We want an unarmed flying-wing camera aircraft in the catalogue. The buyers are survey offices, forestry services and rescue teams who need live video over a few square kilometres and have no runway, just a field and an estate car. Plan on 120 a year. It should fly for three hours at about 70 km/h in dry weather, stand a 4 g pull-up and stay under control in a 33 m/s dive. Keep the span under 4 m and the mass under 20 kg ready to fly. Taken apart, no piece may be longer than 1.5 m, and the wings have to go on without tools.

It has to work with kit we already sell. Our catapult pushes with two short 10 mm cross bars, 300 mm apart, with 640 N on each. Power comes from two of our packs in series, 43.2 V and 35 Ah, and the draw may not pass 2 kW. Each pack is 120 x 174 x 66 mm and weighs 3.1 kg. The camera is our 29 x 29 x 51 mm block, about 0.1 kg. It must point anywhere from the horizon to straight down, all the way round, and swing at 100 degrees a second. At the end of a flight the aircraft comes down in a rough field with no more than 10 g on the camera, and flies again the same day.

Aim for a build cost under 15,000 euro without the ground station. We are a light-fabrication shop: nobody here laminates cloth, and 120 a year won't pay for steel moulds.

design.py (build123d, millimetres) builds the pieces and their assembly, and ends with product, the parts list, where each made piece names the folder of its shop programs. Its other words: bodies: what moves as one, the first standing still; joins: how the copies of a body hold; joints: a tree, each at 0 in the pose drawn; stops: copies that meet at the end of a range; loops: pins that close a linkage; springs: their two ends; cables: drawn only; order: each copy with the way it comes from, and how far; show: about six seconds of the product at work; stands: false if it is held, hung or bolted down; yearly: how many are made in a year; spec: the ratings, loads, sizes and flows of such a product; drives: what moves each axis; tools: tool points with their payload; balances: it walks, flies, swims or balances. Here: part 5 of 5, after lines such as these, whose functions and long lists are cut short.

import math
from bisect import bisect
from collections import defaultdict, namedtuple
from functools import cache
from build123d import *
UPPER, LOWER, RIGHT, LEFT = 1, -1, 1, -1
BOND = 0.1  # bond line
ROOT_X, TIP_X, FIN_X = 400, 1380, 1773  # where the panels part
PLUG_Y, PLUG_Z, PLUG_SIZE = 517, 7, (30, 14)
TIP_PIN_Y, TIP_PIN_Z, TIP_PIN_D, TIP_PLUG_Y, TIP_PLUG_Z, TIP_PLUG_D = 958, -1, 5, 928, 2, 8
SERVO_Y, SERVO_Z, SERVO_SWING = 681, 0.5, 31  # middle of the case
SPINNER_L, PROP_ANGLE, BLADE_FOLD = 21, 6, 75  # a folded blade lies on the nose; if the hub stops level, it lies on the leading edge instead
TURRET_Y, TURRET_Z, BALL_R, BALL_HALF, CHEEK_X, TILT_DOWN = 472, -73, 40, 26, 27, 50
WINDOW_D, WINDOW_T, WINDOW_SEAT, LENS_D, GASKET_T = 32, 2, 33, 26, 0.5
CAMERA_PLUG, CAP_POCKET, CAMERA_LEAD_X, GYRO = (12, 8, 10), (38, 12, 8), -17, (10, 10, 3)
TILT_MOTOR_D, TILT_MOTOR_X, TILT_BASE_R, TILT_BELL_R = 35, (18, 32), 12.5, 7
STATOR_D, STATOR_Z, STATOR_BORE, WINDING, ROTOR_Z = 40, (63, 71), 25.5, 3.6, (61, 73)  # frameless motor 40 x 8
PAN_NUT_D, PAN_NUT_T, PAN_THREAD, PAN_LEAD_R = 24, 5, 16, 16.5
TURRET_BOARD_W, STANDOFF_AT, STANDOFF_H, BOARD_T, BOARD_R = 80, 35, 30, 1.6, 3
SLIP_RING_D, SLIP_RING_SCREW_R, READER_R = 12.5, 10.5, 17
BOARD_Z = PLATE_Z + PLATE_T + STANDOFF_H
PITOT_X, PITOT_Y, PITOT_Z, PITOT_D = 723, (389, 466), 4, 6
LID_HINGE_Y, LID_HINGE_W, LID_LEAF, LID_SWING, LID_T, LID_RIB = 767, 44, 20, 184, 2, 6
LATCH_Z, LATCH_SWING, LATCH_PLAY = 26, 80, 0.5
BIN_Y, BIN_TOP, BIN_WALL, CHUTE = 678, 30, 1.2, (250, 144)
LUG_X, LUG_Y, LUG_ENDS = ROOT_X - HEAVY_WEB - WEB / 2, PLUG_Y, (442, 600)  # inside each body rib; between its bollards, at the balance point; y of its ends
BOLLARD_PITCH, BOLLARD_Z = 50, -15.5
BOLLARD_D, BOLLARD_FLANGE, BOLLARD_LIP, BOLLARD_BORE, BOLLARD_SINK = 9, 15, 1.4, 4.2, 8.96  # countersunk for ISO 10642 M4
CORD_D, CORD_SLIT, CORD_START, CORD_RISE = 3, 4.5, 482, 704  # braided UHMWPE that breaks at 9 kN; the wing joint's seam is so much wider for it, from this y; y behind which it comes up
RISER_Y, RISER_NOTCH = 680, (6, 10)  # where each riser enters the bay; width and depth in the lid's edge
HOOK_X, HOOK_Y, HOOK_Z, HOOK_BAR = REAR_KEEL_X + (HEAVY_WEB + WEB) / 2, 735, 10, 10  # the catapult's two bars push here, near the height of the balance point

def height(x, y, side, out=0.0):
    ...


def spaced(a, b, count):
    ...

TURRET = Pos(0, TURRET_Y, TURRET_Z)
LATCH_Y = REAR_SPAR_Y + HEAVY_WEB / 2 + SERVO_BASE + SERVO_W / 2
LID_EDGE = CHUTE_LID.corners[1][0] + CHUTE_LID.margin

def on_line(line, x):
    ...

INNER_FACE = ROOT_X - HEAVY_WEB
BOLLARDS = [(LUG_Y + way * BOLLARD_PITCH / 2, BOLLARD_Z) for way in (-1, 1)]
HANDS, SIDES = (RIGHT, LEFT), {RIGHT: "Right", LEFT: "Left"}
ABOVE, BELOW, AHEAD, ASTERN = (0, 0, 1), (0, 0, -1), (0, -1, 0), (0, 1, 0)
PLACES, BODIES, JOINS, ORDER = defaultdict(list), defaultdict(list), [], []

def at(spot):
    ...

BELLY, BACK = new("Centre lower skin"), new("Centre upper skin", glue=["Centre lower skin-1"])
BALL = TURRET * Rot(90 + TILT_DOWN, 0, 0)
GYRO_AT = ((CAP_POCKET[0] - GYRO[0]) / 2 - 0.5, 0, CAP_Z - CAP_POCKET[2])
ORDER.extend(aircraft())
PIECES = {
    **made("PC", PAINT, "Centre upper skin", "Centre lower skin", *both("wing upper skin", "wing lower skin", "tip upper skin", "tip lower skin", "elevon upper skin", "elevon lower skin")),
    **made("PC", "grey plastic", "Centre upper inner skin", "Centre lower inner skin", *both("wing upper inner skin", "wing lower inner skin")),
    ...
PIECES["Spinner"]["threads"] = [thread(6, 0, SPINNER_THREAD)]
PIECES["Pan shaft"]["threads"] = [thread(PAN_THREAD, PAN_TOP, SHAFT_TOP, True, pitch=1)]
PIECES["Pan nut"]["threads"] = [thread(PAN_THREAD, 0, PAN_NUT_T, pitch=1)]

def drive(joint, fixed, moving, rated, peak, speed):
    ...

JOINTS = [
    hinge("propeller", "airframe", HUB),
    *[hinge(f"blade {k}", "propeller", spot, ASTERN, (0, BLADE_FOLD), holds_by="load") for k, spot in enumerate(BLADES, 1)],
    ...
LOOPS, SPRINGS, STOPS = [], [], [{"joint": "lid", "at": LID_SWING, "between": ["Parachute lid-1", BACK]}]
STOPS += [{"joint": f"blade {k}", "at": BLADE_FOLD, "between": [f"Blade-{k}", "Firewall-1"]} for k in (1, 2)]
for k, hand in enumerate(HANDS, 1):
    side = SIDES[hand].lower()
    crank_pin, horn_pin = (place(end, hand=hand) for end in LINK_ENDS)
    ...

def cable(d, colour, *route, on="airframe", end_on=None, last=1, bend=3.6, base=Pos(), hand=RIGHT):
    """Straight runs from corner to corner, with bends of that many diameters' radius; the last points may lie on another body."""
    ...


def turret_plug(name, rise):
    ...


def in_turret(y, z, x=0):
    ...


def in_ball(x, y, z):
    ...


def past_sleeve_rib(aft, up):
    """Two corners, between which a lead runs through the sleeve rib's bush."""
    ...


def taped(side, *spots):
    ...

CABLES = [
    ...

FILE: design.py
    cable(4, "grey", (-42, 316, 41), (-74, 316, 41), (-74, 316, 3.5), (-74, LATCH_Y, 3.5), (-30.3, LATCH_Y, 3.5)),  # latch
    *[cable(3, "grey", (x, 278, 33), (x, y, 33)) for x, y in ((-28, 265), (8, 252), (37, 266))],  # receivers and reserve
    cable(2, "grey", in_turret(PAN_LEAD_R, STATOR_Z[1] + WINDING), in_turret(PAN_LEAD_R, 89), in_turret(47, 89), in_turret(47, 110), *turret_plug("pan motor", 14.4)[::-1]),
    cable(2, "grey", in_turret(-READER_R - 3.5, 86), in_turret(-47, 86), in_turret(-47, 110), *turret_plug("encoder", 14.4)[::-1]),
    cable(3, "grey", in_turret(0, BOARD_Z + BOARD_T + 16), in_turret(0, 124), *turret_plug("slip ring", 28.4)[::-1]),
    cable(2, "grey", in_turret(-3.5, BOARD_Z + BOARD_T + 16, -2), in_turret(-3.5, 121, -2), *turret_plug("gyro", 22)[::-1]),
    cable(1.8, "grey", (-1.5, 1, 80.6), (-1.5, 1, 44.2), (30, 1, 44.2), (30, 1, TILT_MOTOR_D / 2), on="pan", bend=3.4, base=TURRET),
    cable(1.8, "blue", (1.5, -1, 80.6), (1.5, -1, 44.2), (-35, -1, 44.2), (-35, -1, 0), *[in_ball(x, 0, z) for x, z in ((CAMERA_LEAD_X, 0), (CAMERA_LEAD_X, -27), (-CAMERA_PLUG[0] / 2, -27))],
          on="pan", end_on="tilt", last=5, bend=3.4, base=TURRET),
    cable(1.2, "grey", *[in_ball(x, 0, GYRO_AT[2] + 2) for x in (CAMERA_PLUG[0] / 2, GYRO_AT[0] - GYRO[0] / 2)], on="tilt", base=TURRET),  # the gyro's four wires join the camera's lead
    cable(2.5, "grey", (412.4, 511, 7), *past_sleeve_rib(4.4, 2), (480, 541, 9), (680, 580, 6), (714, 560, 3), (738, 514, 3), (770, 522, -1), (786.5, 531.2, -1)),  # airspeed sensor
    *[cable(2.5, "clear", (PITOT_X + k, PITOT_Y[1], PITOT_Z), (PITOT_X + k, 484 - k, PITOT_Z), (795 + 3 * k, 515, 14), (797 + 3 * k, 537 + 2 * k, 12), (797 + 3 * k, 537 + 2 * k, 2)) for k in (-1.3, 1.3)],  # pitot hoses
]

# Two risers of 9 kN each share the opening shock of 2 kN. Each forks to two bollards, one ahead of the balance point and one behind it, and lies sunk
# in a wing joint's seam under tear-off tape in the colour of the skin. It comes up at the trailing edge and runs across the back into the bay, so that
# the canopy peels it out and turns the aircraft onto its back


def in_seam(x, y0, y1):
    return [(x, y, height(x, y, LOWER, -CORD_D / 2 - BOND)) for y in spaced(y0, y1, 4)]


EYE_X, EYE_Z = INNER_FACE + CORD_D / 2 + 0.3, BOLLARD_Z - (BOLLARD_D + CORD_D) / 2
RISER = [(EYE_X, BOLLARDS[0][0], EYE_Z), *in_seam(ROOT_X - CORD_D / 2 + 0.2, BOLLARDS[0][0] + 18, CORD_RISE + 6), *taped(UPPER, (ROOT_X - CORD_D / 2, CORD_RISE + 18)),
         *taped(UPPER, (ROOT_X - 14, CORD_RISE + 28), *[(x, on_line(((ROOT_X - 14, CORD_RISE + 28), (170, RISER_Y)), x)) for x in spaced(350, 170, 6)], (LID_EDGE - 1, RISER_Y)),
         (CHUTE[0] / 2 - 2, RISER_Y, height(CHUTE[0] / 2 - 2, RISER_Y, UPPER, -LID_RIB - 0.5))]
RISER_FORK = [(EYE_X, BOLLARDS[1][0], EYE_Z), *in_seam(EYE_X, BOLLARDS[1][0] + 7, CORD_RISE)]  # its spare length, folded in the groove, and the spliced eyes are left out
for hand in HANDS:
    CABLES += [cable(CORD_D, "#b4aec8", *route, bend=3, hand=hand) for route in (RISER, RISER_FORK)]
    CABLES += [
        cable(6, "grey", (42, 304, 41), (112, 304, 41), (130, 332, 36), (299, 332, 27), (299, 400, 27), (326, 490, 4), (345, PLUG_Y, PLUG_Z), (388, PLUG_Y, PLUG_Z), hand=hand),  # wing loom
        cable(2.5, "grey", (412.4, 511, 2), *past_sleeve_rib(4.4, -2), (474, 556, -4), (600, 600, -8), (635, 612, -10), (651, 612, -11), hand=hand),  # compass
        cable(4, "blue", (412.4, 504, 7), *past_sleeve_rib(-3.6, 2), (475, 516, 15), (510, 505, 15), (510, 505, 0), hand=hand),  # radio
        cable(4, "grey", (412.4, 506, 2), *past_sleeve_rib(0, -3), (480, 545, 6), (720, 636, 0), (800, 645, 0), (830, 668, 1), (852.3, 668, 1), hand=hand),  # servo
        cable(2.5, "black", (540, 516, -6), (570, 516, -4), (740, 586, 3), (880, 638, 3), (925, 678, 2), (1160, 796, 3), (1310, 922, 2), (1345, TIP_PLUG_Y, 2), (1368, TIP_PLUG_Y, 2), hand=hand),  # aerial
        cable(2, "black", (1392.4, TIP_PLUG_Y, 2), (1420, TIP_PLUG_Y, 2), (1450, TIP_PLUG_Y, -3), (1470, TIP_PLUG_Y, -3), (1488, 947, -4.2), hand=hand),
    ]

product = {
    "name": "Flying-wing camera aircraft",
    "yearly": 120,
    "pieces": PIECES,
    "bodies": {"airframe": [BELLY], **BODIES},
    "joins": JOINS,
    "joints": JOINTS,
    "loops": LOOPS,
    "springs": SPRINGS,
    "stops": STOPS,
    "cables": CABLES,
    "order": ORDER,
    "drives": [
        drive("propeller", "Motor stator-1", "Motor rotor-1", 1.8, 2.8, 45000),
        drive("pan", "Pan motor stator-1", "Pan motor rotor-1", 0.1, 0.28, 120),
        drive("tilt", "Tilt motor stator-1", "Tilt motor rotor-1", 0.06, 0.15, 120),
        *[drive(joint, f"Servo case-{k}", f"Servo output-{k}", 0.7, 2, 400) for k, joint in enumerate(("latch", "right servo", "left servo"), 1)],
    ],
    "tools": [{"on": "Window-1", "at": at(BALL * Pos(0, 0, WINDOW_SEAT + WINDOW_T)), "payload_kg": 0.1}],
    "balances": True,
    "stands": False,  # it has no undercarriage: a catapult, which is no part of it, pushes it off by its two hooks
    "show": [
        {"move": {"propeller": 720, "right servo": SERVO_SWING, "left servo": -SERVO_SWING, "tilt": -TILT_DOWN}, "seconds": 1.2, "steady": True},
        {"move": {"propeller": 1800, "right servo": -SERVO_SWING, "left servo": SERVO_SWING, "pan": 150, "tilt": 0}, "seconds": 1.5, "steady": True},
        {"move": {"propeller": 2880, "right servo": -SERVO_SWING, "left servo": -SERVO_SWING, "pan": 330, "tilt": 90 - TILT_DOWN}, "seconds": 1.5, "steady": True},
        {"move": {"propeller": 3240, "right servo": 0, "left servo": 0, "pan": 360, "tilt": 0, "latch": LATCH_SWING}, "seconds": 1},
        {"move": {"blade 1": BLADE_FOLD, "blade 2": BLADE_FOLD, "lid": LID_SWING}, "seconds": 0.8},
    ],
    "spec": {
        "grams": 17000,
        "size": [3600, None, None],
        "volts": 43.2,
        "watts": 2000,  # in the climb only; the cruise takes about 390
        "loads": [  # an elevon at 33 m/s, the parachute's opening shock of 11 g, and a launch at 7 g
            {"joint": "right elevon", "newton_metres": 0.6},
            *[{"on": f"Bridle lug-{k}", "newtons": 1000, "way": list(BELOW), "at": at(Pos(hand * LUG_X, LUG_Y, BOLLARD_Z))} for k, hand in enumerate(HANDS, 1)],
            *[{"on": f"Launch hook-{k}", "newtons": 640, "way": list(AHEAD), "at": at(Pos(hand * HOOK_X, HOOK_Y - HOOK_BAR / 2, HOOK_Z))} for k, hand in enumerate(HANDS, 1)],
        ],
    },
}
